To the design office

We are a university electrical engineering group. We need a small tethered inspection ROV that carries a video camera to look at ship hulls, subsea cables, wind farm foundations and reservoir walls, so that we need not call out divers. We expect to build three a year.

It works down to 30 m on a 50 m tether, in fresh and salt water, and stays sealed throughout (IP68). It must go ahead and astern, rise and dive, and turn on the spot, with at least 45 N of push ahead and 20 N up or down. If power fails it must come up by itself. The camera must see from 45° up to straight down. Water is often murky, so keep the light well away from the lens.

It travels in a case of 650 x 450 x 280 mm inside, weighs at most 18 kg and stands on a deck unaided. Our surface supply gives 48 V and 10 A; plan on 300 W at the vehicle. The tether ends in an 8 mm shackle and a two-pole plug, whose bulkhead half has an M12 x 1.5 thread. Video and control have to share those two poles.

Crews are rough. They will haul it out by the tether, straight or sideways (allow 480 N), lift it by one side (160 N), and back it into a pile (200 N). Our students must be able to reach the electronics at the quayside with hand tools.

Materials, bought parts and outside work should stay under 6,000 euros each. Our workshop is a small machine shop with a welder and printers. It has one machinist, and there is no money for moulds or dies.

# The design

**What the water and the crew ask**

Thirty metres of water is 0.3 MPa. That is modest for metal, but it finds every seal. The handling loads are of another kind: 480 N on the tether's anchorage from any side, 160 N on whatever stands out at the side, and 200 N on whatever stands out aft. I treat these as separate cases.

Turning on the spot rules out a single stern propeller with a rudder. I take two propellers for surge and yaw, 148 mm either side of the centreline, and two vertical ones for heave and pitch. Nobody asks for sideways motion, so I save that fifth drive.

The vertical pair could stand beside the hull. With a 72 mm housing between the hull and each side thruster, the width becomes 2 x (80 + 72 + 35 + 55) = 484 mm, and the case allows 450. So they go in tunnels straight through the hull, 262 mm apart.

**A hull that parts between its tunnels**

The tunnels set the hull's diameter. Four M6 tie rods must pass a 71.8 mm liner. In a 160 mm tube they lie on a 65 mm radius at 45°, which is 46 mm off the centre plane and about 7 mm clear of the liner. In a 120 mm tube they would sit near a 45 mm radius, 32 mm off, and run into it.

The tunnels also stop a tray from being drawn out of either end. I therefore split the hull at x = -268, between them, and hang the tray on a joining ring there. The motor, power and camera plugs face aft through that ring. To reach the electronics, one removes four cap nuts and two saddle screws, draws the aft section off, and then the ring with its tray.

The hull is 6061 tube, thinned to 3 mm between the seal seats. A long tube of that wall buckles at 2E/(1-ν²) x (t/D)³, about 1.1 MPa, more than three times the working pressure. PVC is cheaper by the metre but would need about 8.5 mm for the same margin, and its tunnels and fourteen screw bosses would hang on glue. Aluminium lets me weld them in, then bore the seats true and anodise. The stern plate is 10 mm thick: 1.24 x 0.3 x 70.5²/10² gives 18 MPa before the holes' concentration. The tow lug is one piece with it. At 480 N sideways, 10 mm from its foot, its 24 x 12 mm section sees 8 MPa.

**Four drives on 300 watts**

Each side propeller is 96 mm across in a duct of 100 mm bore. With a thrust coefficient of 0.3, 0.3 x 1000 x 33.3² x 0.096⁴ gives 28 N at 2000 rpm. It asks about 0.26 N m, and the 190 KV outrunner is rated 0.27 with 0.54 peak, so no gearbox is needed. That continuous margin is thin: 0.01 N m must also cover the friction of two lip seals. It has to be measured, or a stronger motor fitted. The motor stays dry in a 70 mm pod and drives a 6 mm stainless shaft in two 626 bearings behind two pressure lip seals. Thrust and water pressure on the shaft come to about 37 N, which is little for those bearings.

The lift propellers are 64 mm. I estimate 12.5 N at 3500 rpm for 0.11 N m, against a rating of 0.12, which the tank must prove. Here a flooded motor with a coated stator does away with the shaft seal, and it fits inside a 67 mm bore, where a sealed pod would block the flow.

No mould can be paid for at three vehicles a year. Propellers and ducts are printed in tough resin, which gives the twisted blades in both hands without tooling. On the side propellers a stainless bush takes the nut's clamping, so that the resin hub does not creep under it, and a cross pin takes the torque.

All drives at full speed, with lamps and electronics, would take 23 A at 12 V; the controller holds the total to 21 A. The 400 W converter sits on the inside of the stern plate, cooled by the water. Over 50 m, two 2.5 mm² cores have 0.7 ohm and drop 7 V at 10 A. Cores of 1 mm² would drop 17 V and leave the converter under its 36 V minimum. A powerline modem puts the data on the same two cores.

**Seeing, and lighting from the side**

The camera tilts about the centre of a 153 mm acrylic dome, so its line of sight always meets the wall squarely. The tilting parts weigh some 30 g; even 13 mm off the axis that is 0.004 N m, and the micro servo is rated 0.06. The rest is for bending the lead. A fixed smoked bubble sits inside the dome.

The pods' front ends stand well out to the side of the lens, so a 10 W lamp goes on each, 148 mm off the centreline. Its LED presses through a thermal pad on an aluminium collar that the water cools. The bow dome and both collars are pushed straight on over radial O-rings and locked with a nylon cord, so no lamp turns on its lead.

A welded socket, a short pipe and a second socket join hull and pod at the front; a milled bracket carries the pod at its rear. The leads are potted in the pipe, so a flooded pod does not flood the hull.

**Standing up and floating level**

Four 55 mm tubes make the frame. The upper two are air-filled. The lower two carry eight steel slugs on threaded rods, about 2.5 kg, which put the centre of gravity some 20 mm under the centre of buoyancy. That gives up to 16.3 x 9.81 x 0.02 = 3.2 N m of righting. Zinc discs under the hull are both anodes and trim, at 0.7 N each in water. Salt water takes six more, three on each stud.

**Making and assembling**

Round parts are turned and brackets milled, mostly from one alloy. The camera's carrier and cradle, the motor guards and the lift motors' spiders are printed in ASA, and the tray is laser-cut and bent. Weldments are finish-machined, leak tested, anodised and painted before anything goes in. Then come the skid frame, the tunnels' thrusters, the bow with its camera, the tray, and the aft section over the tie rods. The hull is screwed into its saddles, and the pods go on last, open at the front so that their plugs can be reached. A vacuum test of the hull at its vent plug and trimming in a tank end the build. The potting shuts the pods off from that test, so they have only their leak probes; each needs a test port, not in the model yet.

**Check against the brief**

- Size: met, 554 x 406 x 243 mm in 650 x 450 x 280.
- Standing on deck: met, on skids 176 mm apart.
- Tether: met, with a 10 mm eye for the shackle, an M12 x 1.5 port, and data on the power cores.
- Light: met, 148 mm to either side of the lens.
- Mass: 16.3 kg with cables by estimate, 16.8 with the six more discs for salt water. Each 10 mm more of 153 mm dome skirt displaces 0.18 litre and so needs 0.18 kg to keep the trim, which lets the dome move about 65 mm before 18 kg is reached; to be weighed.
- 30 m and IP68: hull wall (1.1 MPa against 0.3) and stern plate (18 MPa against a yield of 276) have the margin; the seals are to be tested.
- Push: about 56 N ahead and 25 N vertically by estimate, without grilles, and short of both needs with plain ones; to be tested.
- 300 W: met with a cap; to be measured. Without it, 276 W at 12 V, through a converter of perhaps 92%, plus 3 W for the modem, would come to about 303 W. So the controller, set before the first dive, holds the drives back to keep the total at 21 A, which is enough even if the converter reaches only 85%: 21 x 12 / 0.85 + 3 = 299.5 W.
- Surfacing without power: trimmed about 1% light, or 1.6 N, so the tether must be bought neutrally buoyant; to be set in a tank.
- Camera: the axis turns from 45° up to 90° down. Straight down, the bow ring hides the rear half of the picture and the skid frame's front crossbar lies just ahead of its middle, so the view straight down is missed. Dome, bubble and tilt axis must stand further forward, and the crossbar further aft; the lens's angle decides how far, the case leaves 96 mm and the mass 65, and the trim will shift. The picture's rear half then comes through the straight skirts of dome and bubble, which bend it differently from the front half; to be tested.
- Tether haul: met at the lug, 8 MPa against a yield of 276.
- Lift by one side: met at the pod tube. At its rear end the bracket's root takes about 18 N m; over screws 65 mm apart that is some 285 N, which 23 mm away would bend a strap of 32 x 3 mm to about 140 MPa, against a yield of 276. Held by the duct's rear rim, the same sum gives some 230 MPa, close to yield. Crews should lift by the pod tube, but some won't, so the strap is 4 mm thick. That leaves 140 x (3/4)² = 79 MPa at the tube and 230 x (3/4)² = 129 MPa at the rim. The duct's hold on its struts is to be tested under the same lift.
- Backing into a pile: shared by three 6 mm struts, 200 N is easy, 73 MPa in each against 276. If the rim is hit right at one strut, that strut sees about 220 MPa, close to yield. The shaft's end stands 6 mm behind the duct, so a pile in line with it strikes there first. Duct and shaft are to be tested with the rear grille in place. Nearer the middle, a pile strikes the tether connector, which stands 10 mm behind the skids and must get a guard.
- Access: six fasteners hold the aft section. Its leads and the fore hull's plug in at the ring and on the controller board, up to 118 mm ahead of the ring, and need slack to let the section and the tray out, which isn't drawn yet.
- Cost: not costed, so 6,000 euros isn't shown; to be priced before release. Stock tube, printing in place of moulds, hobby motors and a two-core tether serve it.

One weak spot stays open. Full ahead pushes the nose down by an estimated 1.9 N m, which uses over half of what the lift pair can give; starting takes 2.4 of its 3.3. The pods must sit lower, or the rest be shown enough to rise and dive. And it cannot move sideways.

Ducts and tunnels have no grilles, so the drives must be off whenever it is handled. I don't accept that: finger protection is missed, and both ends of each need a grille that keeps fingers off the blades. A plain one won't do. Bars of 1.5 mm with gaps of 6 mm close a fifth of the opening, and with a drag coefficient of 1 each grille takes some 0.2 / (2 x 0.8²) = 16% of the push. Two in line would leave about 38 N ahead and 17 N vertically, short of the 45 and 20 N. Slimmer bars, their distance from the blades and their fixing have to be worked out, and the push is to be tested with them on.

**Open points**

Besides the sums and tests above, five things hold up release, and the model that follows has none yet: finger protection, the clear view down, the connector's guard, the pods' test ports and the slack leads.

design.py (build123d, millimetres) builds the pieces and their assembly, and ends with product, the parts list, where each made piece names the folder of its shop programs. Its other words: bodies: what moves as one, the first standing still; joins: how the copies of a body hold; joints: a tree, each at 0 in the pose drawn; cables: drawn only; order: each copy with the way it comes from, and how far; show: about six seconds of the product at work; yearly: how many are made in a year; spec: the ratings, loads, sizes and flows of such a product; drives: what moves each axis; tools: tool points with their payload; balances: it walks, flies, swims or balances. Part 1 of 3:

FILE: design.py
"""Small tethered inspection ROV: a dry hull with two lift tunnels, two thruster pods with lamps, and a skid frame."""

import math

from build123d import *


# ---- Layout: x forward from the bow seam, y to port. Angles round the hull run from port over the top.
SIDES = (-1, 1)  # starboard, port
SKID_D, SKID_PITCH, SKID_Y = 55, 59, 88
SKID_FRONT, SKID_L = 55, 463
HULL_DROP = 76  # from the hull's axis down to the upper skids
LOWER_Z = SKID_D / 2
UPPER_Z = LOWER_Z + SKID_PITCH
HULL_Z = UPPER_Z + HULL_DROP
POD_Y, POD_REAR, POD_L = 148, -231, 153
TUNNEL_X = (-87, -349)
MID_SEAM, STERN = -268, -430
PITCH = {2: 0.4, 3: 0.5, 4: 0.7, 5: 0.8, 6: 1, 8: 1.25, 10: 1.5, 12: 1.75}  # ISO coarse threads
CLEARANCE = {3: 3.4, 4: 4.5, 5: 5.5, 6: 6.6}  # ISO 273 medium
TAP_DEPTH = {"bezel": 10, "hub cone": 13, "pod screw": 17, "reflector": 5, "pinch": 17.2, "guard": 6.5, "strut": 9, "converter": 5.5}
INSERT_D, INSERT_L = 4, 6  # knurled M3 inserts
EDGE_BREAK = 0.4  # on the edges that a hand or the shackle meets at stern and tunnel mouths
FINE = 1.5  # pitch of the threads on lamp domes and tether connector
# Radial O-rings are NBR, greased with silicone and stretched by 1 to 2% on their roots; each bore's mouth is wider than its fitted ring
# Wetted aluminium is anodised all over, seats and lands too, before the outside is painted; the lands are packed with that grease

# ---- Hull, for 30 m of water
HULL_D, SEAM, THIN_SEAM = 160, 2, 1.2
HULL_BORE, RELIEF_RAMP = 154, 4  # the wall is thinned between the seats, and its weight goes low in the skids
SEAT_D, SEAT_L, SEAT_MOUTH, SEAT_RAMP, SPIGOT_D, SPIGOT_L = 151, 13, 152.8, 3.4, 150.85, 12  # the play leaves room for the anodising
SEAM_D, GROOVE_D, GROOVE_W, GROOVE_X = 155, 146, 4.15, 6  # under the seam O-rings; gland of the 3 mm O-rings, from the seam's middle
ROD_R, ROD_ANGLES, ROD_L, ROD_FRONT, ROD_TAP = 65, (45, 135, 225, 315), 420, -12, 11  # tie rods
BOSS_ANGLE, BOSS_D, BOSS_BODY, BOSS_L, BOSS_R, BOSS_TAP = 23, 10, 14, 17, 79.7, 10.5  # blind bosses
SOCKET_D, SOCKET_BODY, SOCKET_L, SOCKET_R = 24, 28, 13, 79
KEY_X, KEY_D, KEY_R = -18, 6, 71  # a pin in the hull's floor clocks the bow ring, and with it camera and tie rods
RING_BORE, RING_WEB, RING_OPEN = 141, 6, 112  # joining ring
STERN_SINK, STERN_FLANGE, STERN_PLATE, STERN_L, STERN_GROOVES = 5, 4, 10, 22, (8, 14.5)
TOW_D, TOW_L, TOW_T, TOW_FOOT, TOW_HOLE, TOW_X = 24, 27, 12, 6, 10, -16  # lug for an 8 mm shackle; a bar through it levers the cap out
TETHER_AT, DEPTH_AT, VENT_AT = (50, -12), (25, 35), (-25, 35)  # ports in the stern cap
CONVERTER_Z, CONVERTER_HOLES, CONVERTER_BASE, CONVERTER_H = -30, (47.2, 26.2), 3.5, 13  # on the stern plate with thermal paste: the water cools it
FACE_GROOVE, CUP_L, CUP_PITCH = 1.15, 8, 7  # gland of the ports' 1.5 mm O-rings; the connector's solder cups
PROBE_X, PROBE_SIZE = (-175, -299), (20, 8, 4)  # a leak probe on each side of the joining ring
# Zinc discs under the hull are its anodes and its trim at the waterside: each sinks it by 0.7 N, and sea water takes three more on each stud.
TRIM_X, TRIM_STUD, TRIM_SCREWED, ANODE_D, ANODE_T, ANODES = (-140, -235), 55, 9, 50, 6, 2

# ---- Bow
BOW_FLANGE, BOW_FRONT, DOME_X, DOME_D = 10, 23, 25, 153
BOW_REAR, BOW_TIP, BOW_SHOULDER, BOW_BORE, BOW_OPEN = -21, 148, -2, 132, 116
DOME_BORE, DOME_MOUTH, DOME_SEAM_D, DOME_STEP, DOME_GROOVE, DOME_ROOT = 140, 142, 150, 16, 18.5, 136  # the dome is pushed straight on over a radial seal
DOME_PLAY = 0.3  # acrylic shrinks more than aluminium in cold water
CORD_D, CORD_X, CORD_GROOVE, CORD_SLOT, CORD_BEND = 1.8, 14, 2, (12, 2.5), 12  # a nylon cord, fed in through a slot underneath, locks the dome
BUBBLE_D, BEZEL_D = 108, 131.4
BUBBLE_WALL, BUBBLE_FLANGE, BUBBLE_RIM = 2, 117, 3  # both faces are turned about the tilt axis and polished
CARRIER_T, BEZEL_SCREW_R, BEZEL_ANGLES = 3, 62.5, (0, 90, 180, 270)
CRADLE_W, CRADLE_H, CRADLE_L, LENS_ROOM = 32, 26, 24, 17
CAMERA_HOLES, HORN_HOLES, SERVO_HOLES = (21, 20), 8.5, (-19.2, 8.6)
SERVO_Y, SERVO_EAR, CHEEK_T, SERVO_LEAD = 31, 2.5, 7, (43, 16)

# ---- Lift thrusters; heights from the hull's axis
TUNNEL_D, CONE_D, CONE_Z, CONE_SKIRT = 67, 32, 52, 2
LINER_D, LINER_HOLE, RIDGE_D, RIDGE_Z, RIDGE_H = 71.8, 72, 64, -2, 4  # the liner passes through the hull and is welded outside
SPIDER_Z, SPIDER_PLATE, SPIDER_HUB, SPIDER_ARMS = 21, 5, 28, (60, 180, 300)
SNAP_D, SNAP_T, SNAP_GROOVE, LEAD_Z, LEAD_R = 68.4, 1.5, 2, 3, 11  # snap ring and motor lead
ENTRY_D, ENTRY_HOLE, ENTRY_H, ENTRY_SPIGOT, ENTRY_THREAD, PENETRATOR_L, PENETRATOR_H = 16, 12, 7, 2, 8, 12, 8  # cable entry, M8 x 1
LIFT_SEAT, LIFT_STUD, LIFT_FLATS, LIFT_HOLES, LIFT_TURN = 25, 17, 5, ((8, 0), (0, 9.5), (-8, 0), (0, -9.5)), 45
LIFT_PROP_D, LIFT_PITCH, LIFT_SKIRT, LIFT_PHASES = 64, 50, 7, (180, 135)
BLADE_EDGE = 0.8
NUT_SINK, NUT_ROOM, CONE_RECESS = 1.5, 17, (13, 6)  # a lock nut holds the propeller, and the cone covers it
CONE_RING = (12.5, 2)  # the cone is screwed down by hand on a dry O-ring round the nut, which keeps it tight in cold water and at reversals
LIFT_BLADE = ((12, 13, 2.4), (19, 18, 2.2), (26, 21, 1.9), (33, 19, 1.6))  # radius, chord, thickness

# ---- Pods; x from the rear end of the pod tube, y from its axis
POD_D, TAIL_L, TAIL_TIP = 70, 68, 26
POD_BORE, POD_BORE_END, POD_SEAT, POD_SEAM_D = 62, 148, 63, 67
POD_RELIEF, POD_RELIEF_END, POD_RAMP = 65, 100, 3  # thinned round the motor, like the hull; length of the ramps for 1 mm of depth
TAIL_MOUTH, TAIL_STEP = 64.6, 25.5  # the bore is wider over the screw holes, so that the O-ring passes them untouched
TAIL_SPIGOT, TAIL_GROOVE, TAIL_SCREWS = 36, 29.5, (11, 23)
BEARING_D, BEARING_W, BEARING_X = 19, 6, (-50, 21)  # 626 bearings
SEAL_D, SEAL_W, SHIM_T, SEAL_X = 16, 7, 1, -52.5  # two lip seals in a row, with grease and a shim between them
CIRCLIP_X = BEARING_X[1] + BEARING_W + 0.3  # end float: the acetal cone shrinks by 0.15 between the bearings in ice-cold water
SHAFT_D, SHAFT_BODY, SHAFT_FRONT, SHAFT_REAR, FLAT_L = 6, 8, 45, -99, 10
# The lock nut, at 1.2 N m, clamps the propeller's steel bush on the shaft's shoulder; neither the resin hub nor the pin bears that force.
PROP_SEAT, SHOULDER_X, SHOULDER_D, STUD_D, STUD_PLAIN = 5.95, -84, 5.7, 4, 4  # the lip seals go on over a fitting sleeve
BUSH_D, BUSH_BORE, BUSH_FLANGE, BUSH_RIM, WASHER_T = 10, 4.3, 14, 1.5, 0.8
PIN_X, PIN_D, PIN_L, PIN_HOLE, PIN_SLOT = -72, 2, 14, 2.03, 3.5  # a slip pin, which the hub's slot holds captive
# The motor mount is spigoted in the tail cone, in line with the bearings, and its rim centres the motor's base: the shafts meet within 0.1.
MOTOR_X, MOTOR_D, MOTOR_L, MOTOR_HOLES, MOTOR_OUTLET = 65, 42, 50, 12.5, (9, 10, 6)
MOUNT_D, MOUNT_BORE, MOUNT_SPIGOT, MOUNT_PLAY, MOUNT_FLANGE, MOUNT_FLANGE_T = 36, 32, 3, 0.04, 59, 3
MOUNT_HEAD, MOUNT_HEAD_T, MOUNT_RIM, MOUNT_EYE, MOUNT_SCREW_R, MOUNT_ANGLES = 45, 7, 3, 18, 25.5, (45, 135, 225, 315)
WINDOW_D, WINDOW_X, WINDOW_ANGLE = 16, 49.5, 120  # for the key of the coupling's set screw
COUPLING_X, COUPLING_L, COUPLING_SCREWS = 34, 24, (5, 19)
# The guard walls the rotor off from the plugs and their slack, and takes the motor's lead past the bell in a closed channel; its legs leave the bell open to the cool tube.
GUARD_X, GUARD_D, GUARD_T, GUARD_LEG, GUARD_ANGLES, CHANNEL_WALL, CHANNEL_PLAY = 119, 61.4, 2, (2.5, 12), (60, 180, 300), 1.5, 0.3
DUCT_D, DUCT_BORE, DUCT_L, DUCT_X = 110, 100, 45, -48
STRUT_D, STRUT_RAKE, STRUT_ANGLES, STRUT_PAD = 6, 23, (60, 180, 300), 9
STRUT_L, STRUT_SINK, STRUT_HOLE, PAD_L = 25, 14, 5.9, 5  # plain pins, pressed deep into the cone; the duct is screwed down on their ends
POD_PROP_D, POD_PITCH, PROP_X, PROP_HUB, PROP_L, POD_PHASES = 96, 75, -70, 24, 20, (15, 40)
POD_BLADE = ((8, 17, 3.6), (18, 24, 3), (29, 30, 2.5), (39, 33, 2), (49, 29, 1.6))  # radius, chord, thickness
COLLAR_L, LAMP_DOME_D, LAMP_SKIRT, REFLECTOR_D, REFLECTOR_L = 25, 68, 20, 46, 20
LED_D, LED_T, PAD_T, PAD_GAP, CENTRING_T = 20, 1.6, 1, 0.8, 2.5  # the reflector presses the LED onto a thermal pad through an insulating ring
# The lamp collar is pushed straight onto the tube's nose, keyed by a pin, and locked by a nylon cord like the bow dome: it never turns on its lead. Places run from the front seam.
NOSE_L, NOSE_BORE, NOSE_CORD, NOSE_STEP, NOSE_GROOVE, NOSE_PLAY = 17.5, 56, 4.5, 6.5, 10, 0.15  # turned after the socket is welded on
COLLAR_SEAT, COLLAR_MOUTH, COLLAR_FLOOR, LAMP_SCREWED = 63, 64.6, 8, (7, 14)
DOWEL_D, DOWEL_L, DOWEL_R, DOWEL_SINK, DOWEL_HOLE, NOSE_NOTCH = 3, 8, 29.3, 5, 2.98, (3, 3.2)
LAMP_SEAT, LAMP_THREAD, LAMP_BORE, LED_X, LED_LEAD, LED_HOLE, REFLECTOR_SCREWS = 61, 60, 58, 26, 8.5, 4, 14
CONDUIT_X, CONDUIT_D, FLANGE_L, FLANGE_W, FLANGE_T, FLANGE_SCREWS = -100, 20, 68, 30, 5, 24
FLANGE_BORE, FLANGE_RECESS = 20.4, (24, 21, 5)  # room for the welded socket's scatter
# The leads are potted in the conduit, which shuts the pod off from the hull; their plugs pass through the sockets' bores.
CONDUIT_BORE, CONDUIT_PLUG, CONDUIT_COLLAR, CONDUIT_FLATS, CONDUIT_NOSE = 9, 16, 23, 20.6, 10
POD_SOCKET_L, POD_SOCKET_HOLE, POD_SOCKET_SPIGOT = 13, 19, 9.8
E_CLIP_D, E_CLIP_T, E_CLIP_PLAY, CONDUIT_END = 12, 1.3, 0.2, 4  # a DIN 6799 clip inside the pod holds its front end on the conduit, with end play for the anodising
PHASE_X, PAIR_X, PAIR_Z, POD_LEAD = CONDUIT_X - 2, CONDUIT_X + 1.3, 1.5, 26.5
PHASE_D, PHASE_PITCH, PAIR_D, PAIR_PITCH = 1.8, 2, 1.2, 1.4  # cores to the motor, and to lamp and leak probe
MOTOR_PLUG_L, LAMP_PLUG_L, PROBE_PLUG_L, PROBE_PLUG_AT, POD_PROBE_X = 20, 18, 14, (-15, -8), 131  # between guard and lamp collar

# ---- Brackets and skids
BRACKET_W, STRAP_T, POD_STRAP_T, POD_BRACKET_X, SKID_BRACKET_X = 32, 3, 4, -210, (-92, -348)  # the pods' straps are thicker, for crews who lift by a duct
HULL_WRAP, POD_WRAP, WEB_T, BAND_T = 34, 42, 8, 2.5
BRACKET_R = 6.5  # inside corners
SADDLE_ANGLES, PINCH_X, LUG_Z = (-16, -57), -37.5, -9
SLIT, PINCH_L = (-4.5, -1.5), 14  # the screw takes 1.2 N m; on the smallest tube too it stays clear of its thread's end, and the slit open
COLLAR_BORE = SKID_D + 0.4  # slides over the largest painted tube before it is pinched
CAP_SKIRT, SPACER_L, SPACER_W, CROSSBAR_D = 6, 40, 48, 20
SKID_BORE, SKID_SEAT, SKID_SEAM_D, CAP_SPIGOT, CAP_GROOVE, SKID_BOLT_X = 49, 50, 52, 25, 20, 10
SKID_MOUTH, SKID_STEP = 51.2, 17  # the bore is wider over the bolt holes, so that the O-ring passes them untouched
CROSSBAR_SINK, BOLT_SEAT, TOMMY_D, TOMMY_L = 3, 18.5, 5, 15  # a bar in the hole under a lower cap twists it out
# Each skid bolt, at 5 N m, clamps metal only: sleeve, lower tube, spacer, upper tube and saddle nut, with no paint between them. The caps hang on sleeve and nut.
SLEEVE_HOLE, SLEEVE_D, SLEEVE_FLOAT, SKID_NUT_L, BOLT_HEAD_HOLE = 12, 11.9, 0.2, 14, 11
SLUG_D, SLUG_L, SLUGS, BALLAST_X, BALLAST_ROD_L, BALLAST_HOLE = 48.4, 22.4, 4, -156, 424, (8.2, 6)  # set once: level and 1% light in fresh water

# ---- Electronics tray, in the hull's coordinates
TRAY_T, TRAY_Z, TRAY_W, TRAY_FRONT, TAB_W, EAR_AT = 3, -2, 134, -137, 14, (60, 12)
TRAY_REAR = MID_SEAM + RING_WEB / 2
# The motor sockets, the power plug and the jacks of modem and computer all face aft, through the joining ring.
DRIVER_X, DRIVER_Y = -236, {"starboard": -44, "fore": -13.5, "aft": 13.5, "port": 44}
DRIVER_BODY, DRIVER_HOLES, DRIVER_SOCKET = (31, 18, 7), ((-19, -6.5), (19, 6.5)), 6.5
FUSES_X, FUSES_BODY, FUSES_HOLES, FUSES_Y = -190, (28, 96, 15), ((0, -52), (0, 52)), (-40, -26, -12, 12, 26, 40)
POWER_PLUG_AT, POWER_PLUG_L, POWER_PITCH, MODEM_PLUG_X = (-264, 0, 8.5), 24, 7.2, -266
JACKS_X, MODULE_Y, MODULE_T, JACK_Y, CLINCH_L = -246, 25, 1.6, 8.5, 10
MODEM_L, MODEM_HOLES, COMPUTER_L, COMPUTER_HOLES = 64, (56, 40), 48, (42, 40)
MR30, RJ45, USB_A = (12, 11.6, 5), (14, 12, 9), (25, 15, 8)  # what stands out of the socket: length, width, height
BOARD_X, BOARD_SIZE, BOARD_HOLES, BOARD_T, DECK_H = -195, (102, 66), (90, 54), 1.6, 25
GROMMET_AT, GROMMET_HOLE, DESICCANT_AT = (-160, -39), 12, (-162, 48)
JST = {  # pitch; socket and mated plug, each as length beyond the end pins, width, and height over the board
    "XH": (2.5, (4.9, 5.75, 7), (3.2, 4, 10)), "VH": (3.96, (3.9, 8.5, 3.2), (3.9, 10.5, 16.5)), "PH": (2, (3.9, 4.5, 6), (3.8, 3.4, 8))}
PIN_ROW, SUPPLY_PIN_HOLE = 0.525, 1.7  # JST: the pins stand off the middle of the housing; hole for a VH pin
PLUGS = {  # JST sockets on the controller board: x, y, poles, turn
    "supply": (-12.5, -27.5, 2, 0), "starboard lamp": (45, -15, 2, 90), "port lamp": (45, 15, 2, 90),
    "starboard driver": (-35, -29, 2, 0), "port driver": (-35, 29, 2, 0), "fore driver": (-35, -22, 2, 0), "aft driver": (-35, 22, 2, 0),
    "starboard probe": (22, -22, 2, 0), "port probe": (22, 22, 2, 0), "fore probe": (45, -6, 2, 90), "aft probe": (-45, -12, 2, 90),
    "servo": (45, 4.5, 3, 90), "computer": (-24, -22, 4, 0), "depth": (-45, 10, 4, 90)}
SERIES = {**dict.fromkeys(PLUGS, "XH"), "supply": "VH", "depth": "PH"}  # the leads of supply, computer, servo and depth sensor each fit one socket only

# ---- Worked out from the above
HULL_R, POD_R, SKID_R = HULL_D / 2, POD_D / 2, SKID_D / 2
TAIL_ARC = ((TAIL_L - THIN_SEAM) ** 2 + (POD_R - TAIL_TIP / 2) ** 2) / (POD_D - TAIL_TIP)
SKID_REAR, SPACER_Z = SKID_FRONT - SKID_L, (LOWER_Z + UPPER_Z) / 2
CROSSBAR_L = 2 * (SKID_Y - SPACER_W / 2 + CROSSBAR_SINK)
CONDUIT_BODY = POD_Y - POD_R - POD_SOCKET_L - SOCKET_R
E_CLIP_Z = CONDUIT_BODY + POD_SOCKET_L + POD_SOCKET_SPIGOT + E_CLIP_PLAY
CONDUIT_TIP = E_CLIP_Z + CONDUIT_END
STERN_X = STERN + STERN_SINK
LEAD_FLAT = LINER_D / 2 + ENTRY_H
HEAD_X, FLOOR_X, NOSE_END = MOTOR_X - MOUNT_HEAD_T, LED_X - COLLAR_FLOOR, POD_L + NOSE_L
BUSH_L = PROP_L + BUSH_RIM
POD_RELIEF_START = TAIL_SPIGOT + 1 + POD_RAMP * (POD_RELIEF - POD_SEAT) / 2
CARRIER_X = BOW_SHOULDER + CARRIER_T
DOME_RIM = BOW_FLANGE + THIN_SEAM
SPIGOT_END = SEAM / 2 + SPIGOT_L
REFLECTOR_RECESS = PAD_GAP + LED_T + CENTRING_T
BOARD_Z, MODULE_Z = TRAY_Z + DECK_H, TRAY_Z - CLINCH_L - MODULE_T
MODEM_AT, COMPUTER_AT = (JACKS_X + MODEM_L / 2, MODULE_Y), (JACKS_X + COMPUTER_L / 2, -MODULE_Y)
AHEAD, ASTERN, FLIP = Rot(0, 90, 0), Rot(0, -90, 0), Rot(180, 0, 0)  # turn z forward, aft, down
ON_TOP, BELOW = (Align.CENTER, Align.CENTER, Align.MIN), (Align.CENTER, Align.CENTER, Align.MAX)


def polar(r, angle, centre=(0, 0)):
    return centre[0] + r * math.cos(math.radians(angle)), centre[1] + r * math.sin(math.radians(angle))


def radial(x, angle, r):
    """A place on a body that lies along x, with z pointing outward."""
    return Pos(x, 0, 0) * Rot(angle - 90, 0, 0) * Pos(0, 0, r)


def circle_of(x, r, angles, facing):
    return [Pos(x, *polar(r, angle)) * facing for angle in angles]


def corners(x, pitch, y=0):
    return [(x + i * pitch[0] / 2, y + j * pitch[1] / 2) for i in (-1, 1) for j in (-1, 1)]


# ---- Hole patterns, in the coordinates of the piece that has them; z points out of the material
POD_BRACKET_BOSSES = [(POD_BRACKET_X, a) for a in (180 - BOSS_ANGLE, 180 + BOSS_ANGLE, BOSS_ANGLE, -BOSS_ANGLE)]
FLANGE_BOSSES = [(CONDUIT_X + s * FLANGE_SCREWS, a) for a in (180, 0) for s in SIDES]
SADDLE_BOSSES = [[(x, a) for a in (180 + BOSS_ANGLE, -BOSS_ANGLE)] for x in SKID_BRACKET_X]
TRIM_BOSSES = [(x, 270) for x in TRIM_X]
FORE_BOSSES, AFT_BOSSES = POD_BRACKET_BOSSES + FLANGE_BOSSES + SADDLE_BOSSES[0] + TRIM_BOSSES, SADDLE_BOSSES[1]
ENTRY = Pos(LINER_D / 2, 0, LEAD_Z) * AHEAD
HULL_SOCKETS = [(CONDUIT_X, 180), (CONDUIT_X, 0)]
STRUT_FOOT = (-THIN_SEAM - TAIL_ARC * math.sin(math.radians(STRUT_RAKE)), POD_R - TAIL_ARC * (1 - math.cos(math.radians(STRUT_RAKE))))
STRUT_FEET = [radial(STRUT_FOOT[0], a, STRUT_FOOT[1]) * Rot(0, -STRUT_RAKE, 0) for a in STRUT_ANGLES]
MOUNT_INSERTS = circle_of(TAIL_SPIGOT, MOUNT_SCREW_R, MOUNT_ANGLES, AHEAD)
MOUNT_WINDOWS = [radial(WINDOW_X, WINDOW_ANGLE + a, MOUNT_D / 2) for a in (0, 180)]
GUARD_TAPS = [radial(HEAD_X + MOUNT_HEAD_T / 2, a, MOUNT_HEAD / 2) for a in GUARD_ANGLES]
REFLECTOR_HOLES = [(s * REFLECTOR_SCREWS, 0) for s in SIDES]
MOTOR_SCREWS = [polar(MOTOR_HOLES, a) for a in (0, 90, 180, 270)]
DOWEL, LAMP_LEAD = Pos(FLOOR_X, 0, DOWEL_R) * ASTERN, Pos(LED_X, 0, LED_LEAD) * AHEAD
CONVERTER = Plane((STERN_PLATE, 0, CONVERTER_Z), x_dir=(0, 1, 0), z_dir=(1, 0, 0)).location
CONVERTER_TAPS = [CONVERTER * Pos(x, y) for x, y in corners(0, CONVERTER_HOLES)]
TOW_EYE = [radial(TOW_X, a, TOW_T / 2) for a in (90, 270)]
CORD_FEED, COLLAR_FEED = (CORD_X - DOME_RIM, CORD_SLOT[0] / 2 - 1, -DOME_D / 2), (NOSE_CORD, CORD_SLOT[0] / 2 - 1, -POD_R)
UNIT_TAPS = [(DRIVER_X + u, y + v) for y in DRIVER_Y.values() for u, v in DRIVER_HOLES] + [(FUSES_X + u, v) for u, v in FUSES_HOLES]
TRAY_TAPS = corners(BOARD_X, BOARD_HOLES) + UNIT_TAPS
TRAY_TABS = ((TRAY_REAR + 2 * TRAY_T, -1, *EAR_AT, CLEARANCE[4]), (TRAY_FRONT - 2 * TRAY_T, 1, *polar(ROD_R, ROD_ANGLES[3]), CLEARANCE[6]))  # root, way, hole's y, z and size
TRAY_CLINCHES = corners(MODEM_AT[0], MODEM_HOLES, MODEM_AT[1]) + corners(COMPUTER_AT[0], COMPUTER_HOLES, COMPUTER_AT[1])


def half_section(*points, plane=Plane.XY):
    """The half section of a turned piece: (place along the axis, diameter), clockwise. A third size is the radius of the arc that ends there."""
    with BuildSketch(plane) as section:
        with BuildLine():
            for a, b in zip(points, points[1:] + points[:1]):
                if len(b) == 3:
                    RadiusArc((a[0], a[1] / 2), (b[0], b[1] / 2), b[2])
                else:
                    Line((a[0], a[1] / 2), (b[0], b[1] / 2))
        make_face()
    return section.sketch


def upright_section(*points):
    return half_section(*points, plane=Plane.ZX)


def groove(start, width, d, root):
    return [(start, d), (start, root), (start + width, root), (start + width, d)]


def hull_seat(end, way, depth=SEAT_L):
    """A seal seat with its 15 degree lead-in, from a hull section's end inward."""
    return [(end, SEAT_MOUTH), (end + way * SEAT_RAMP, SEAT_D), (end + way * depth, SEAT_D), (end + way * (depth + RELIEF_RAMP), HULL_BORE)]


def stepped_seat(end, way, mouth, step, d, depth):
    """A wide mouth over the screw holes, a 15 degree lead-in, and the seal seat behind it."""
    return [(end, mouth), (end + way * step, mouth), (end + way * (step + 1.9 * (mouth - d)), d), (end + way * depth, d)]


def drilled(d, depth):
    """The room of a blind hole under z = 0, with the drill's point."""
    with BuildPart() as room:
        revolve(upright_section((-depth - 0.3 * d, 0), (-depth, d), (0, d), (0, 0)), Axis.Z)
    return room.part


def tapped(d, depth):
    """The room of a blind tapped hole under z = 0: the thread, two pitches more of the tap drill, and its point."""
    core, end = d - PITCH[d], depth + 2 * PITCH[d]
    with BuildPart() as room:
        revolve(upright_section((-end - 0.3 * core, 0), (-end, core), (-depth, core), (-depth, d), (0, d), (0, 0)), Axis.Z)
    return room.part


def sector(centre, radius, start, end):
    with BuildSketch() as piece:
        with BuildLine():
            Polyline(polar(radius, start, centre), centre, polar(radius, end, centre))
            ThreePointArc(*[polar(radius, a, centre) for a in (start, (start + end) / 2, end)])
        make_face()
    return piece.sketch


# ======== Hull


def make_fore_hull():
    rear, front = MID_SEAM + SEAM / 2, -SEAM / 2
    with BuildPart() as hull:
        revolve(half_section((rear, HULL_D), (front, HULL_D), *hull_seat(front, -1), *hull_seat(rear, 1)[::-1]), Axis.X)
        with Locations((TUNNEL_X[0], 0, 0)):
            Hole(LINER_HOLE / 2)
        with Locations(*[radial(x, a, HULL_R) for x, a in FORE_BOSSES]):
            Hole(BOSS_D / 2, 8)
        with Locations(*[radial(x, a, HULL_R) for x, a in HULL_SOCKETS]):
            Hole(SOCKET_D / 2, 8)
        with Locations(radial(KEY_X, 270, HULL_R)):
            Hole(KEY_D / 2, 8)
    return hull.part


def make_aft_hull():
    front, step = MID_SEAM - SEAM / 2, STERN_X + STERN_FLANGE
    with BuildPart() as hull:
        revolve(half_section((STERN + EDGE_BREAK, SEAM_D), (STERN, SEAM_D + 2 * EDGE_BREAK), (STERN, HULL_D - 3), (STERN + 1.5, HULL_D, 1.5), (front, HULL_D), *hull_seat(front, -1),
                             *hull_seat(step, 1, STERN_L - STERN_FLANGE)[::-1], (step, SEAM_D)), Axis.X)
        with Locations((TUNNEL_X[1], 0, 0)):
            Hole(LINER_HOLE / 2)
        with Locations(*[radial(x, a, HULL_R) for x, a in AFT_BOSSES]):
            Hole(BOSS_D / 2, 8)
    return hull.part


def make_tunnel_liner():
    with BuildPart() as liner:
        revolve(upright_section((-HULL_R, TUNNEL_D), (-HULL_R, LINER_D), (HULL_R, LINER_D), (HULL_R, TUNNEL_D), *groove(SPIDER_Z, SNAP_GROOVE, TUNNEL_D, SNAP_D)[::-1],
                                (RIDGE_Z, TUNNEL_D), (RIDGE_Z, RIDGE_D), (RIDGE_Z - RIDGE_H, RIDGE_D), (RIDGE_Z - 2 * RIDGE_H, TUNNEL_D)), Axis.Z)
        Cylinder(HULL_R, 2 * LINER_D, rotation=(0, 90, 0), mode=Mode.INTERSECT)  # both ends lie flush with the hull
        mouths = [e for e in liner.edges() for p in [e @ 0.5] if math.hypot(p.X, p.Y) < TUNNEL_D / 2 + 0.01 and math.hypot(p.Y, p.Z) > HULL_R - 0.01]
        chamfer(mouths, EDGE_BREAK)
        with Locations(ENTRY):
            Hole(ENTRY_HOLE / 2, 7)
    return liner.part


def make_tunnel_boss():
    with BuildPart() as boss:
        revolve(upright_section((-ENTRY_SPIGOT, ENTRY_THREAD), (-ENTRY_SPIGOT, ENTRY_HOLE - 0.1), (0, ENTRY_HOLE - 0.1), (0, ENTRY_D), (ENTRY_H, ENTRY_D), (ENTRY_H, ENTRY_THREAD)), Axis.Z)
    return boss.part


def make_hull_boss():
    neck = math.sqrt((HULL_BORE / 2) ** 2 - (BOSS_BODY / 2) ** 2) - BOSS_R
    with BuildPart() as boss:
        revolve(upright_section((-BOSS_L, 0), (-BOSS_L, BOSS_BODY), (neck, BOSS_BODY), (neck, BOSS_D - 0.1), (-0.4, BOSS_D - 0.1), (0, BOSS_D - 0.9), (0, 0)), Axis.Z)
        add(tapped(5, BOSS_TAP), mode=Mode.SUBTRACT)
    return boss.part


def make_hull_socket():
    neck = math.sqrt((HULL_BORE / 2) ** 2 - (SOCKET_BODY / 2) ** 2) - SOCKET_R
    with BuildPart() as socket:
        revolve(upright_section((-SOCKET_L, CONDUIT_PLUG), (-SOCKET_L, SOCKET_BODY), (neck, SOCKET_BODY), (neck, SOCKET_D - 0.1), (-0.4, SOCKET_D - 0.1), (0, SOCKET_D - 0.9),
                                (0, CONDUIT_PLUG + 1), (-1.5, CONDUIT_PLUG)), Axis.Z)
    return socket.part


def make_hull_key():
    d, length = KEY_D - 0.1, BOSS_R - KEY_R
    with BuildPart() as key:
        revolve(upright_section((-length, 0), (-length, d), (-0.4, d), (0, d - 0.8), (0, 0)), Axis.Z)
    return key.part


def make_joining_ring():
    end, web = SPIGOT_END, RING_WEB / 2
    with BuildPart() as ring:
        revolve(half_section((-end, RING_BORE), (-end, SPIGOT_D - 1), (-end + 1, SPIGOT_D), *groove(-GROOVE_X - GROOVE_W, GROOVE_W, SPIGOT_D, GROOVE_D),
                             *groove(-SEAM / 2, SEAM, SPIGOT_D, SEAM_D), *groove(GROOVE_X, GROOVE_W, SPIGOT_D, GROOVE_D), (end - 1, SPIGOT_D), (end, SPIGOT_D - 1),
                             (end, RING_BORE), *groove(-web, RING_WEB, RING_BORE, RING_OPEN)[::-1]), Axis.X)
        with Locations(*circle_of(web, ROD_R, ROD_ANGLES, AHEAD)):
            Hole(CLEARANCE[6] / 2)
        with Locations(*[Pos(web, s * EAR_AT[0], EAR_AT[1]) * AHEAD for s in SIDES]):
            Hole(2)  # M4 for the tray
    return ring.part


def make_stern_cap():
    glands, rim = [p for x in STERN_GROOVES for p in groove(x, GROOVE_W, SPIGOT_D, GROOVE_D)], SEAM_D - 0.2
    with BuildPart() as cap:
        revolve(half_section((-TOW_L, 0), (-TOW_L, TOW_D - 8), (4 - TOW_L, TOW_D, 4), (-3, TOW_D), (0, TOW_D + 6, -3), (0, rim - 2 * EDGE_BREAK), (EDGE_BREAK, rim), (STERN_FLANGE, rim), (STERN_FLANGE, SPIGOT_D),
                             *glands, (STERN_L - 1.5, SPIGOT_D), (STERN_L, SPIGOT_D - 1), (STERN_L, RING_BORE), (STERN_PLATE, RING_BORE), (STERN_PLATE, 0)), Axis.X)
        with Locations(*[(-TOW_FOOT, 0, s * TOW_T) for s in SIDES]):
            Box(TOW_L, TOW_D + 2, TOW_T, align=(Align.MAX, Align.CENTER, Align.CENTER), mode=Mode.SUBTRACT)  # the lug's cheeks
        with Locations(*TOW_EYE):
            CounterSinkHole(TOW_HOLE / 2, TOW_HOLE / 2 + EDGE_BREAK, TOW_T, 90)
        with Locations(*circle_of(0, ROD_R, ROD_ANGLES, ASTERN)):
            Hole(CLEARANCE[6] / 2)
        for at, thread in ((TETHER_AT, 12), (DEPTH_AT, 10), (VENT_AT, 10)):
            with Locations(Pos(0, *at) * ASTERN):
                Hole(thread / 2)
        with Locations(*CONVERTER_TAPS):
            add(tapped(3, TAP_DEPTH["converter"]), mode=Mode.SUBTRACT)
    return cap.part


# ======== Bow and camera


def make_bow_ring():
    land, nose = DOME_MOUTH - DOME_PLAY, DOME_BORE - DOME_PLAY
    with BuildPart() as ring:
        revolve(half_section((BOW_REAR, BOW_OPEN), (BOW_REAR, BOW_TIP - 1), (BOW_REAR + 0.5, BOW_TIP), (-SPIGOT_END, BOW_TIP), (-SPIGOT_END, SPIGOT_D - 1), (1 - SPIGOT_END, SPIGOT_D),
                             *groove(-GROOVE_X - GROOVE_W, GROOVE_W, SPIGOT_D, GROOVE_D),
                             (-SEAM / 2, SPIGOT_D), (-SEAM / 2, SEAM_D), (SEAM / 2, SEAM_D), (SEAM / 2, HULL_D - 1), (BOW_FLANGE - 2, HULL_D - 1), (BOW_FLANGE, HULL_D - 5, 2),
                             (BOW_FLANGE, DOME_SEAM_D), (DOME_RIM, DOME_SEAM_D), (DOME_RIM, land), *groove(CORD_X - CORD_GROOVE / 2, CORD_GROOVE, land, DOME_MOUTH - CORD_GROOVE),
                             (DOME_STEP, land), (DOME_STEP, nose), *groove(DOME_GROOVE, 3.15, nose, DOME_ROOT), (BOW_FRONT - 0.5, nose), (BOW_FRONT, nose - 1),
                             (BOW_FRONT, BOW_BORE + 1), (BOW_FRONT - 0.5, BOW_BORE), (BOW_SHOULDER, BOW_BORE), (BOW_SHOULDER, BOW_OPEN)), Axis.X)
        with Locations(*circle_of(BOW_REAR, ROD_R, ROD_ANGLES, ASTERN)):
            add(tapped(6, ROD_TAP), mode=Mode.SUBTRACT)
        with Locations(*circle_of(BOW_REAR, BEZEL_SCREW_R, BEZEL_ANGLES, ASTERN)):
            Hole(CLEARANCE[3] / 2)
        with BuildSketch(Plane.YZ.offset(BOW_REAR)):
            SlotCenterPoint((0, -HULL_R), (0, 0.5 - KEY_R), KEY_D)  # for the hull's key
        extrude(amount=KEY_X + KEY_D / 2 + 0.5 - BOW_REAR, mode=Mode.SUBTRACT)
    return ring.part


def make_bow_dome():
    skirt, cord, step, seat = (x - DOME_RIM for x in (DOME_X, CORD_X - CORD_GROOVE / 2, DOME_STEP, DOME_GROOVE))
    with BuildPart() as dome:
        revolve(half_section((0, DOME_MOUTH), (0, DOME_D), (skirt, DOME_D), (skirt + DOME_D / 2, 0, DOME_D / 2), (skirt + DOME_BORE / 2, 0), (skirt, DOME_BORE, -DOME_BORE / 2),
                             (seat + 0.3, DOME_BORE), (step, DOME_MOUTH), *groove(cord, CORD_GROOVE, DOME_MOUTH, DOME_MOUTH + CORD_GROOVE)[::-1]), Axis.X)
        with BuildSketch(Plane(CORD_FEED)):
            SlotCenterToCenter(*CORD_SLOT, rotation=90)
        extrude(amount=8, mode=Mode.SUBTRACT)
    return dome.part


def make_camera_bubble():
    centre, bore = DOME_X - CARRIER_X, BUBBLE_D - 2 * BUBBLE_WALL
    with BuildPart() as bubble:
        revolve(upright_section((0, bore), (0, BUBBLE_FLANGE), (BUBBLE_RIM, BUBBLE_FLANGE), (BUBBLE_RIM, BUBBLE_D), (centre, BUBBLE_D), (centre + BUBBLE_D / 2, 0, BUBBLE_D / 2),
                                (centre + bore / 2, 0), (centre, bore, -bore / 2)), Axis.Z)
    return bubble.part


def make_camera_bezel():
    front = BOW_FRONT - CARRIER_X
    with BuildPart() as bezel:
        revolve(half_section((0, BUBBLE_FLANGE + 1), (0, BEZEL_D), (front - 1, BEZEL_D), (front, BEZEL_D - 2), (front, BUBBLE_D + 1.4),
                             (BUBBLE_RIM, BUBBLE_D + 1.4), (BUBBLE_RIM, BUBBLE_FLANGE + 1)), Axis.X)
        with Locations(*circle_of(0, BEZEL_SCREW_R, BEZEL_ANGLES, ASTERN)):
            add(tapped(3, TAP_DEPTH["bezel"]), mode=Mode.SUBTRACT)
    return bezel.part


def make_camera_carrier():
    """A round plate with two cheeks; the origin is the tilt axis at the dome's centre."""
    back, servo_cheek, pivot_cheek = BOW_SHOULDER - DOME_X, SERVO_Y - SERVO_EAR, -CRADLE_W / 2 - 0.5
    with BuildPart() as carrier:
        with BuildSketch(Plane.YZ.offset(back)):
            Circle(BEZEL_D / 2)
            RectangleRounded(CRADLE_W - 2, 84, 8, mode=Mode.SUBTRACT)  # the camera's lead swings here
            with Locations(SERVO_LEAD):
                Circle(5, mode=Mode.SUBTRACT)
            with Locations(*[polar(BEZEL_SCREW_R, a) for a in BEZEL_ANGLES]):
                Circle(CLEARANCE[3] / 2, mode=Mode.SUBTRACT)
        extrude(amount=CARRIER_T)
        with BuildSketch(Plane.XZ.offset(-servo_cheek)):
            Polygon((back + 1, -30), (5, -24), (5, -17), (-6.4, -17), (-6.4, 6.4), (5, 6.4), (5, 13.5), (back + 1, 20), align=None)
            with Locations(*[(0, z) for z in SERVO_HOLES]):
                Circle(0.85, mode=Mode.SUBTRACT)
        extrude(amount=CHEEK_T)
        with BuildSketch(Plane.XZ.offset(-pivot_cheek)):
            Polygon((back + 1, -16), (0, -7), (0, 7), (back + 1, 16), align=None)
            Circle(7)
            Circle(2.2, mode=Mode.SUBTRACT)
        extrude(amount=5)  # under the pivot screw's shoulder of 6
    return carrier.part


def make_camera_cradle():
    with BuildPart() as cradle:
        Box(CRADLE_L, CRADLE_W, CRADLE_H)
        chamfer(cradle.edges().filter_by(Axis.X), 1.5)
        Cylinder(LENS_ROOM / 2, CRADLE_L, rotation=(0, 90, 0), mode=Mode.SUBTRACT)
        with Locations(*[Pos(-CRADLE_L / 2, y, z) * ASTERN for y, z in corners(0, CAMERA_HOLES)]):
            Hole(0.85, 6)
        with Locations(*[radial(s * HORN_HOLES, 0, CRADLE_W / 2) for s in SIDES]):
            Hole(0.85, 5.5)
        with Locations(radial(0, 180, CRADLE_W / 2)):
            Hole(INSERT_D / 2, 9)  # heat-set insert for the pivot screw
    return cradle.part


# ======== Thrusters


def blade(stations, pitch, hand, z, diameter):
    """A helical blade along x: lens-shaped sections, each at its own pitch angle, with the tip trimmed to the circle."""
    with BuildPart() as one:
        for r, chord, thick in stations:
            angle = math.atan(pitch / (2 * math.pi * r))
            with BuildSketch(Plane((r, 0, z), x_dir=(0, math.cos(angle), hand * math.sin(angle)), z_dir=(1, 0, 0))):
                with BuildLine():
                    for s in SIDES:
                        ThreePointArc((-s * chord / 2, s * BLADE_EDGE / 2), (0, s * thick / 2), (s * chord / 2, s * BLADE_EDGE / 2))
                        Line((s * chord / 2, s * BLADE_EDGE / 2), (s * chord / 2, -s * BLADE_EDGE / 2))
                make_face()
        loft()
        Cylinder(diameter / 2, 60, rotation=(0, 0, 180), mode=Mode.INTERSECT)
    return one.part


def lift_propeller(hand):
    top = CONE_Z - SPIDER_Z - LIFT_SEAT
    with BuildPart() as propeller:
        with Locations((0, 0, top)):
            Cylinder(CONE_D / 2, top + LIFT_SKIRT, rotation=(0, 0, 60), align=BELOW)
        with PolarLocations(0, 3):
            add(blade(LIFT_BLADE, LIFT_PITCH, hand, (top - LIFT_SKIRT) / 2, LIFT_PROP_D))
        Cylinder(CONE_D / 2 - 1.5, 10, align=BELOW, mode=Mode.SUBTRACT)  # skirt over the motor's bell
        with BuildSketch():
            Circle(3.1)
            Rectangle(8, LIFT_FLATS + 0.2, mode=Mode.INTERSECT)  # the stud's two flats drive it
        extrude(amount=top, mode=Mode.SUBTRACT)
        with Locations((0, 0, top)):
            Hole(NUT_ROOM / 2, NUT_SINK)
    return propeller.part


def make_fore_propeller():
    return lift_propeller(1)


def make_aft_propeller():
    return lift_propeller(-1)


def pod_propeller(hand):
    with BuildPart() as propeller:
        revolve(upright_section((-PROP_L, 0), (-PROP_L, PROP_HUB - 6), (-PROP_L + 8, PROP_HUB, 24), (0, PROP_HUB), (0, 0)), Axis.Z)
        with PolarLocations(0, 3, 30):
            add(blade(POD_BLADE, POD_PITCH, hand, -PROP_L / 2 + 1, POD_PROP_D))
        Hole(BUSH_D / 2 + 0.1)
        Box(PIN_D + 0.2, PIN_L + 1, PIN_SLOT, align=BELOW, mode=Mode.SUBTRACT)  # slot for the drive pin
    return propeller.part


def make_starboard_propeller():
    return pod_propeller(1)


def make_port_propeller():
    return pod_propeller(-1)


def make_propeller_bush():
    seat = SHOULDER_X - PROP_X
    with BuildPart() as bush:
        revolve(upright_section((-BUSH_L, BUSH_BORE), (-BUSH_L, BUSH_FLANGE), (-PROP_L, BUSH_FLANGE), (-PROP_L, BUSH_D), (-0.4, BUSH_D), (0, BUSH_D - 0.8),
                                (0, SHAFT_D + 0.6), (-0.3, SHAFT_D), (seat, SHAFT_D), (seat, BUSH_BORE)), Axis.Z)
        Box(PIN_D + 0.1, BUSH_FLANGE, PIN_SLOT, align=BELOW, mode=Mode.SUBTRACT)  # slot for the drive pin
    return bush.part


def make_hub_cone():
    with BuildPart() as cone:
        revolve(upright_section((0, 0), (0, CONE_D), (CONE_SKIRT, CONE_D), (CONE_SKIRT + CONE_D / 2, 0, CONE_D / 2)), Axis.Z)
        with Locations(FLIP):
            add(tapped(6, TAP_DEPTH["hub cone"]), mode=Mode.SUBTRACT)
            Hole(CONE_RECESS[0] / 2, CONE_RECESS[1])
    return cone.part


def make_spider():
    high = SPIDER_Z - RIDGE_Z
    with BuildPart() as spider:
        with BuildSketch():
            Circle(TUNNEL_D / 2 - 0.25)
            Circle(RIDGE_D / 2 - 0.7, mode=Mode.SUBTRACT)
        extrude(amount=-high)
        with BuildSketch():
            for angle in SPIDER_ARMS:
                with Locations(polar((SPIDER_HUB + RIDGE_D) / 4 - 0.5, angle)):
                    Rectangle((RIDGE_D - SPIDER_HUB) / 2 + 1, 3, rotation=angle)
        extrude(amount=-12)
        Cylinder(SPIDER_HUB / 2 + 1, SPIDER_PLATE, align=BELOW)
        Hole(3)
        with Locations((LEAD_R, 0)):
            Hole(2.8)
        with Locations(Rot(0, 0, LIFT_TURN)):
            with Locations(*LIFT_HOLES):
                Hole(CLEARANCE[3] / 2)
        with BuildSketch(Plane.YZ.offset(SPIDER_HUB)):
            with Locations((0, LEAD_Z - SPIDER_Z - 5)):
                SlotCenterToCenter(10, ENTRY_THREAD + 0.6, rotation=90)  # keys it on the penetrator's nose
        extrude(amount=8, mode=Mode.SUBTRACT)
    return spider.part


def make_pod_tube():
    land, spigot, seam = COLLAR_MOUTH - NOSE_PLAY, COLLAR_SEAT - NOSE_PLAY, POD_L + THIN_SEAM
    with BuildPart() as tube:
        revolve(half_section((0, POD_D), (POD_L, POD_D), (POD_L, POD_SEAM_D), (seam, POD_SEAM_D), (seam, land), *groove(POD_L + NOSE_CORD - CORD_GROOVE / 2, CORD_GROOVE, land, COLLAR_MOUTH - CORD_GROOVE),
                             (POD_L + NOSE_STEP, land), (POD_L + NOSE_STEP + 1, spigot), *groove(POD_L + NOSE_GROOVE, 2.5, spigot, COLLAR_SEAT - 3.2), (NOSE_END - 1, spigot), (NOSE_END, spigot - 1),
                             (NOSE_END, NOSE_BORE + 1), (NOSE_END - 0.5, NOSE_BORE), (POD_BORE_END + (POD_BORE - NOSE_BORE) / 2, NOSE_BORE), (POD_BORE_END, POD_BORE),
                             (POD_RELIEF_END + POD_RAMP * (POD_RELIEF - POD_BORE) / 2, POD_BORE), (POD_RELIEF_END, POD_RELIEF), (POD_RELIEF_START, POD_RELIEF),
                             *stepped_seat(0, 1, TAIL_MOUTH, TAIL_STEP, POD_SEAT, TAIL_SPIGOT + 1)[::-1]), Axis.X)
        with Locations((NOSE_END, 0, 0)):
            Box(*NOSE_NOTCH, POD_D, align=(Align.MAX, Align.CENTER, Align.CENTER), mode=Mode.SUBTRACT)  # for the collar's pin, on either side of the hull
        with Locations(*[radial(x, 180, POD_R) for x in TAIL_SCREWS]):
            Hole(CLEARANCE[4] / 2, 6)
        with Locations(radial(CONDUIT_X - POD_REAR, 180, POD_R)):
            Hole(POD_SOCKET_HOLE / 2, 8)
    return tube.part


def make_pod_socket():
    spigot = POD_SOCKET_HOLE - 0.1
    with BuildPart() as socket:
        revolve(upright_section((-POD_SOCKET_SPIGOT, CONDUIT_PLUG), (-POD_SOCKET_SPIGOT, spigot), (0, spigot), (0, CONDUIT_D + 1), (POD_SOCKET_L, CONDUIT_D + 1),
                                (POD_SOCKET_L, CONDUIT_PLUG + 1), (POD_SOCKET_L - 1.5, CONDUIT_PLUG)), Axis.Z)
    return socket.part


def make_tail_cone():
    pilot, spigot, register = TAIL_MOUTH - 0.1, POD_SEAT - 0.1, TAIL_SPIGOT - MOUNT_SPIGOT - 0.3
    with BuildPart() as cone:
        revolve(half_section((-TAIL_L, SEAL_D + 1), (-TAIL_L, TAIL_TIP), (-THIN_SEAM, POD_D, TAIL_ARC), (-THIN_SEAM, POD_SEAM_D), (0, POD_SEAM_D), (0, pilot), (TAIL_STEP, pilot), (TAIL_STEP + 1, spigot),
                             *groove(TAIL_GROOVE, 3.15, spigot, POD_SEAT - 4), (TAIL_SPIGOT - 1, spigot), (TAIL_SPIGOT, spigot - 1),
                             (TAIL_SPIGOT, MOUNT_D + 1), (TAIL_SPIGOT - 0.5, MOUNT_D), (register, MOUNT_D),
                             (register, BEARING_D + 1), (register - 0.5, BEARING_D), *groove(CIRCLIP_X, 1.1, BEARING_D, BEARING_D + 1)[::-1], (BEARING_X[0], BEARING_D), (BEARING_X[0], 13),
                             (SEAL_X, 13), (SEAL_X, SEAL_D), (1.2 - TAIL_L, SEAL_D)), Axis.X)
        with Locations(*MOUNT_INSERTS):
            Hole(INSERT_D / 2, INSERT_L + 2)  # heat-set inserts for the motor mount
        with Locations(*[radial(x, 180, pilot / 2) for x in TAIL_SCREWS]):
            add(tapped(4, TAP_DEPTH["pod screw"]), mode=Mode.SUBTRACT)
        with Locations(*STRUT_FEET):
            Hole(STRUT_HOLE / 2, STRUT_SINK)
    return cone.part


def make_propeller_shaft():
    fit = SHAFT_D
    with BuildPart() as shaft:
        revolve(half_section((SHAFT_REAR, 0), (SHAFT_REAR, STUD_D - 1), (SHAFT_REAR + 0.5, STUD_D), (SHOULDER_X, STUD_D),
                             (SHOULDER_X, SHOULDER_D), (SHOULDER_X + 0.5, PROP_SEAT), (PROP_X + 0.5, PROP_SEAT), (PROP_X + 1, fit),
                             (BEARING_X[0] + BEARING_W, fit), (BEARING_X[0] + BEARING_W, SHAFT_BODY), (BEARING_X[1], SHAFT_BODY), (BEARING_X[1], fit),
                             (SHAFT_FRONT - 0.5, fit), (SHAFT_FRONT, fit - 1), (SHAFT_FRONT, 0)), Axis.X)
        with Locations((SHAFT_FRONT, 0, SHAFT_D / 2 - 0.5)):
            Box(FLAT_L, SHAFT_D, 1, align=(Align.MAX, Align.CENTER, Align.MIN), mode=Mode.SUBTRACT)  # for the coupling's set screw
        with Locations(radial(PIN_X, 0, SHAFT_D / 2)):
            Hole(PIN_HOLE / 2)
    return shaft.part

def make_motor_mount():
    rear, flange, rim = TAIL_SPIGOT - MOUNT_SPIGOT, TAIL_SPIGOT + MOUNT_FLANGE_T, MOTOR_X + MOUNT_RIM
    spigot, recess = MOUNT_D - MOUNT_PLAY, MOTOR_D + MOUNT_PLAY
    with BuildPart() as mount:
        revolve(half_section((rear, MOUNT_BORE), (rear, spigot - 0.8), (rear + 0.4, spigot), (TAIL_SPIGOT, spigot), (TAIL_SPIGOT, MOUNT_FLANGE), (flange, MOUNT_FLANGE), (flange, MOUNT_D),
                             (HEAD_X, MOUNT_D), (HEAD_X, MOUNT_HEAD), (rim - 0.3, MOUNT_HEAD), (rim, MOUNT_HEAD - 0.6), (rim, recess + 0.6), (rim - 0.3, recess), (MOTOR_X, recess),
                             (MOTOR_X, MOUNT_EYE), (HEAD_X, MOUNT_EYE), (HEAD_X, MOUNT_BORE)), Axis.X)
        with Locations((MOTOR_X, 0, 0)):
            Box(MOUNT_RIM, MOUNT_HEAD, MOTOR_OUTLET[0] + 1, align=(Align.MIN, Align.MIN, Align.CENTER), mode=Mode.SUBTRACT)  # for the motor's lead outlet
        with Locations(*[Pos(MOTOR_X, y, z) * AHEAD for y, z in MOTOR_SCREWS]):
            Cylinder(CLEARANCE[3] / 2, MOUNT_HEAD_T, align=BELOW, mode=Mode.SUBTRACT)
        with Locations(*MOUNT_INSERTS):
            Cylinder(CLEARANCE[3] / 2, MOUNT_FLANGE_T, align=ON_TOP, mode=Mode.SUBTRACT)
        with Locations(*MOUNT_WINDOWS):
            Hole(WINDOW_D / 2, 6)
        with Locations(*GUARD_TAPS):
            add(tapped(3, TAP_DEPTH["guard"]), mode=Mode.SUBTRACT)
    return mount.part


def make_motor_guard():
    foot, mouth, channel = HEAD_X - 1, MOTOR_X + MOTOR_OUTLET[2] + 1, (MR30[2] + CHANNEL_PLAY, MR30[1] + CHANNEL_PLAY)
    with BuildPart() as guard:
        with BuildSketch(Plane.YZ.offset(foot)):
            with PolarLocations(MOUNT_HEAD / 2, len(GUARD_ANGLES), GUARD_ANGLES[0]):
                Rectangle(2 * GUARD_LEG[0], GUARD_LEG[1])
            Rectangle(GUARD_D, channel[1] + 2 * CHANNEL_WALL, align=(Align.MIN, Align.CENTER))
            Circle(GUARD_D / 2 - 0.1, mode=Mode.INTERSECT)
            Circle(MOUNT_HEAD / 2, mode=Mode.SUBTRACT)
        extrude(amount=GUARD_X - GUARD_T - foot)
        with BuildSketch(Plane.YZ.offset(GUARD_X)):
            Circle(GUARD_D / 2)
        extrude(amount=-GUARD_T)
        with Locations((mouth, 0, 0)):
            Box(mouth, GUARD_D, channel[1], align=(Align.MAX, Align.MIN, Align.CENTER), mode=Mode.SUBTRACT)  # the channel's walls straddle the lead outlet and rest on the mount
        with BuildSketch(Plane.YZ.offset(GUARD_X)):
            with Locations((POD_LEAD, 0)):
                RectangleRounded(*channel, 1)  # the motor's plug passes, and is glued in its mouth
        extrude(amount=mouth - GUARD_X, mode=Mode.SUBTRACT)
        with Locations(*GUARD_TAPS):
            Cylinder(CLEARANCE[3] / 2, 4 * GUARD_LEG[0], mode=Mode.SUBTRACT)
    return guard.part


def make_duct():
    front, rear = DUCT_X, DUCT_X - DUCT_L
    with BuildPart() as duct:
        revolve(half_section((rear, DUCT_BORE), (rear, DUCT_D - 4), (front - 15, DUCT_D, 226), (front - 1, DUCT_D), (front, DUCT_D - 2, 1), (front, DUCT_D - 5),
                             (front - 12, DUCT_BORE, 30)), Axis.X)
        with Locations(*[foot * Pos(0, 0, STRUT_L) for foot in STRUT_FEET]):
            Cylinder(STRUT_PAD / 2 - 0.5, PAD_L - 0.5, align=ON_TOP)  # pads for the struts' ends
        with Locations(*[foot * Pos(0, 0, STRUT_L + PAD_L) for foot in STRUT_FEET]):
            Cylinder(CLEARANCE[3] / 2, 4 * PAD_L, mode=Mode.SUBTRACT)
            Cylinder(STRUT_PAD / 2, 8, align=ON_TOP, mode=Mode.SUBTRACT)
    return duct.part


def make_strut():
    with BuildPart() as strut:
        revolve(upright_section((-STRUT_SINK, 0), (-STRUT_SINK, STRUT_D - 0.6), (1 - STRUT_SINK, STRUT_D), (STRUT_L, STRUT_D), (STRUT_L, 0)), Axis.Z)
        with Locations((0, 0, STRUT_L)):
            add(tapped(3, TAP_DEPTH["strut"]), mode=Mode.SUBTRACT)
    return strut.part


# ======== Lamps


def make_lamp_collar():
    seal, front = LAMP_SEAT - 0.1, COLLAR_L + LAMP_SCREWED[1]
    with BuildPart() as collar:
        revolve(half_section((THIN_SEAM, COLLAR_MOUTH + 0.6), (THIN_SEAM, POD_D),
                             (COLLAR_L - 0.5, POD_D), (COLLAR_L, POD_D - 1), (COLLAR_L, seal), *groove(COLLAR_L + 2, 2.5, seal, LAMP_SEAT - 3.2),
                             (COLLAR_L + 6, seal), *groove(COLLAR_L + 6, 2.5, LAMP_THREAD, LAMP_THREAD - 2.4)[1:], (front - 1, LAMP_THREAD), (front, LAMP_THREAD - 2),
                             (front, 53), (LED_X, 53), (LED_X, 0), (FLOOR_X, 0), *stepped_seat(0, 1, COLLAR_MOUTH, NOSE_STEP, COLLAR_SEAT, FLOOR_X)[:0:-1],
                             *groove(NOSE_CORD - CORD_GROOVE / 2, CORD_GROOVE, COLLAR_MOUTH, COLLAR_MOUTH + CORD_GROOVE)[::-1], (THIN_SEAM + 0.3, COLLAR_MOUTH)), Axis.X)
        with Locations(*[Pos(LED_X, y, z) * AHEAD for y, z in REFLECTOR_HOLES]):
            Hole(CLEARANCE[3] / 2)
        with Locations(LAMP_LEAD):
            Hole(LED_HOLE / 2)
        with Locations(DOWEL):
            add(drilled(DOWEL_HOLE, DOWEL_SINK), mode=Mode.SUBTRACT)
        with BuildSketch(Plane(COLLAR_FEED)):
            SlotCenterToCenter(*CORD_SLOT, rotation=90)  # the cord is fed in underneath
        extrude(amount=6, mode=Mode.SUBTRACT)
    return collar.part


def make_lamp_dome():
    start, end = LAMP_SCREWED
    with BuildPart() as dome:
        revolve(half_section((0, LAMP_SEAT + 1.2), (0, LAMP_DOME_D), (LAMP_SKIRT, LAMP_DOME_D), (LAMP_SKIRT + LAMP_DOME_D / 2, 0, LAMP_DOME_D / 2), (LAMP_SKIRT + LAMP_BORE / 2, 0),
                             (LAMP_SKIRT, LAMP_BORE, -LAMP_BORE / 2), (end + 3, LAMP_BORE), (end + 3, LAMP_THREAD + 0.4), (end, LAMP_THREAD + 0.4), (end, LAMP_THREAD), (start, LAMP_THREAD),
                             (start, LAMP_SEAT), (2, LAMP_SEAT)), Axis.X)
    return dome.part


def make_reflector():
    with BuildPart() as reflector:
        revolve(half_section((0, LED_D + 0.4), (0, 36), (REFLECTOR_L - 1.5, REFLECTOR_D), (REFLECTOR_L, REFLECTOR_D), (REFLECTOR_L, REFLECTOR_D - 3),
                             (REFLECTOR_RECESS + 1, 10), (REFLECTOR_RECESS, 10), (REFLECTOR_RECESS, LED_D + 0.4)), Axis.X)
        with Locations(*[Pos(0, y, z) * ASTERN for y, z in REFLECTOR_HOLES]):
            add(tapped(3, TAP_DEPTH["reflector"]), mode=Mode.SUBTRACT)
    return reflector.part


# ======== Brackets, conduits and skids


def make_conduit():
    plug, root = CONDUIT_PLUG - 0.15, CONDUIT_PLUG - 3.2
    with BuildPart() as conduit:
        revolve(upright_section((-CONDUIT_NOSE, CONDUIT_BORE), (-CONDUIT_NOSE, plug - 1), (1 - CONDUIT_NOSE, plug), *groove(-7.25, 2.5, plug, root), (0, plug), (0, CONDUIT_COLLAR), (3, CONDUIT_COLLAR),
                                (3, CONDUIT_D - 0.1), (CONDUIT_BODY, CONDUIT_D - 0.1), (CONDUIT_BODY, plug), *groove(CONDUIT_BODY + 4.75, 2.5, plug, root),
                                *groove(E_CLIP_Z, E_CLIP_T + 0.05, plug, E_CLIP_D), (CONDUIT_TIP - 1, plug), (CONDUIT_TIP, plug - 1), (CONDUIT_TIP, CONDUIT_BORE)), Axis.Z)
        with Locations(*[(0, s * (CONDUIT_FLATS / 2 + 1), 0) for s in SIDES]):
            Box(CONDUIT_COLLAR, 2, 3, align=ON_TOP, mode=Mode.SUBTRACT)  # the collar's flats key it in the flange
    return conduit.part


def make_conduit_flange():
    with BuildPart() as flange:
        with BuildSketch(Plane.XY.offset(FLANGE_T)):
            SlotOverall(FLANGE_L, FLANGE_W)
        extrude(amount=-FLANGE_T - 2)
        fillet(flange.edges().group_by(Axis.Z)[-1], 1.5)
        with Locations((0, 0, -HULL_R)):
            Cylinder(HULL_R, 2 * FLANGE_L, rotation=(0, 90, 0), mode=Mode.SUBTRACT)
        Hole(FLANGE_BORE / 2)
        with BuildSketch(Plane.XY.offset(SOCKET_R + 3 - HULL_R)):
            RectangleRounded(*FLANGE_RECESS)
        extrude(amount=-6, mode=Mode.SUBTRACT)  # holds the conduit's collar down
        with Locations(*[(s * FLANGE_SCREWS, 0) for s in SIDES]):
            Hole(CLEARANCE[5] / 2)
    return flange.part
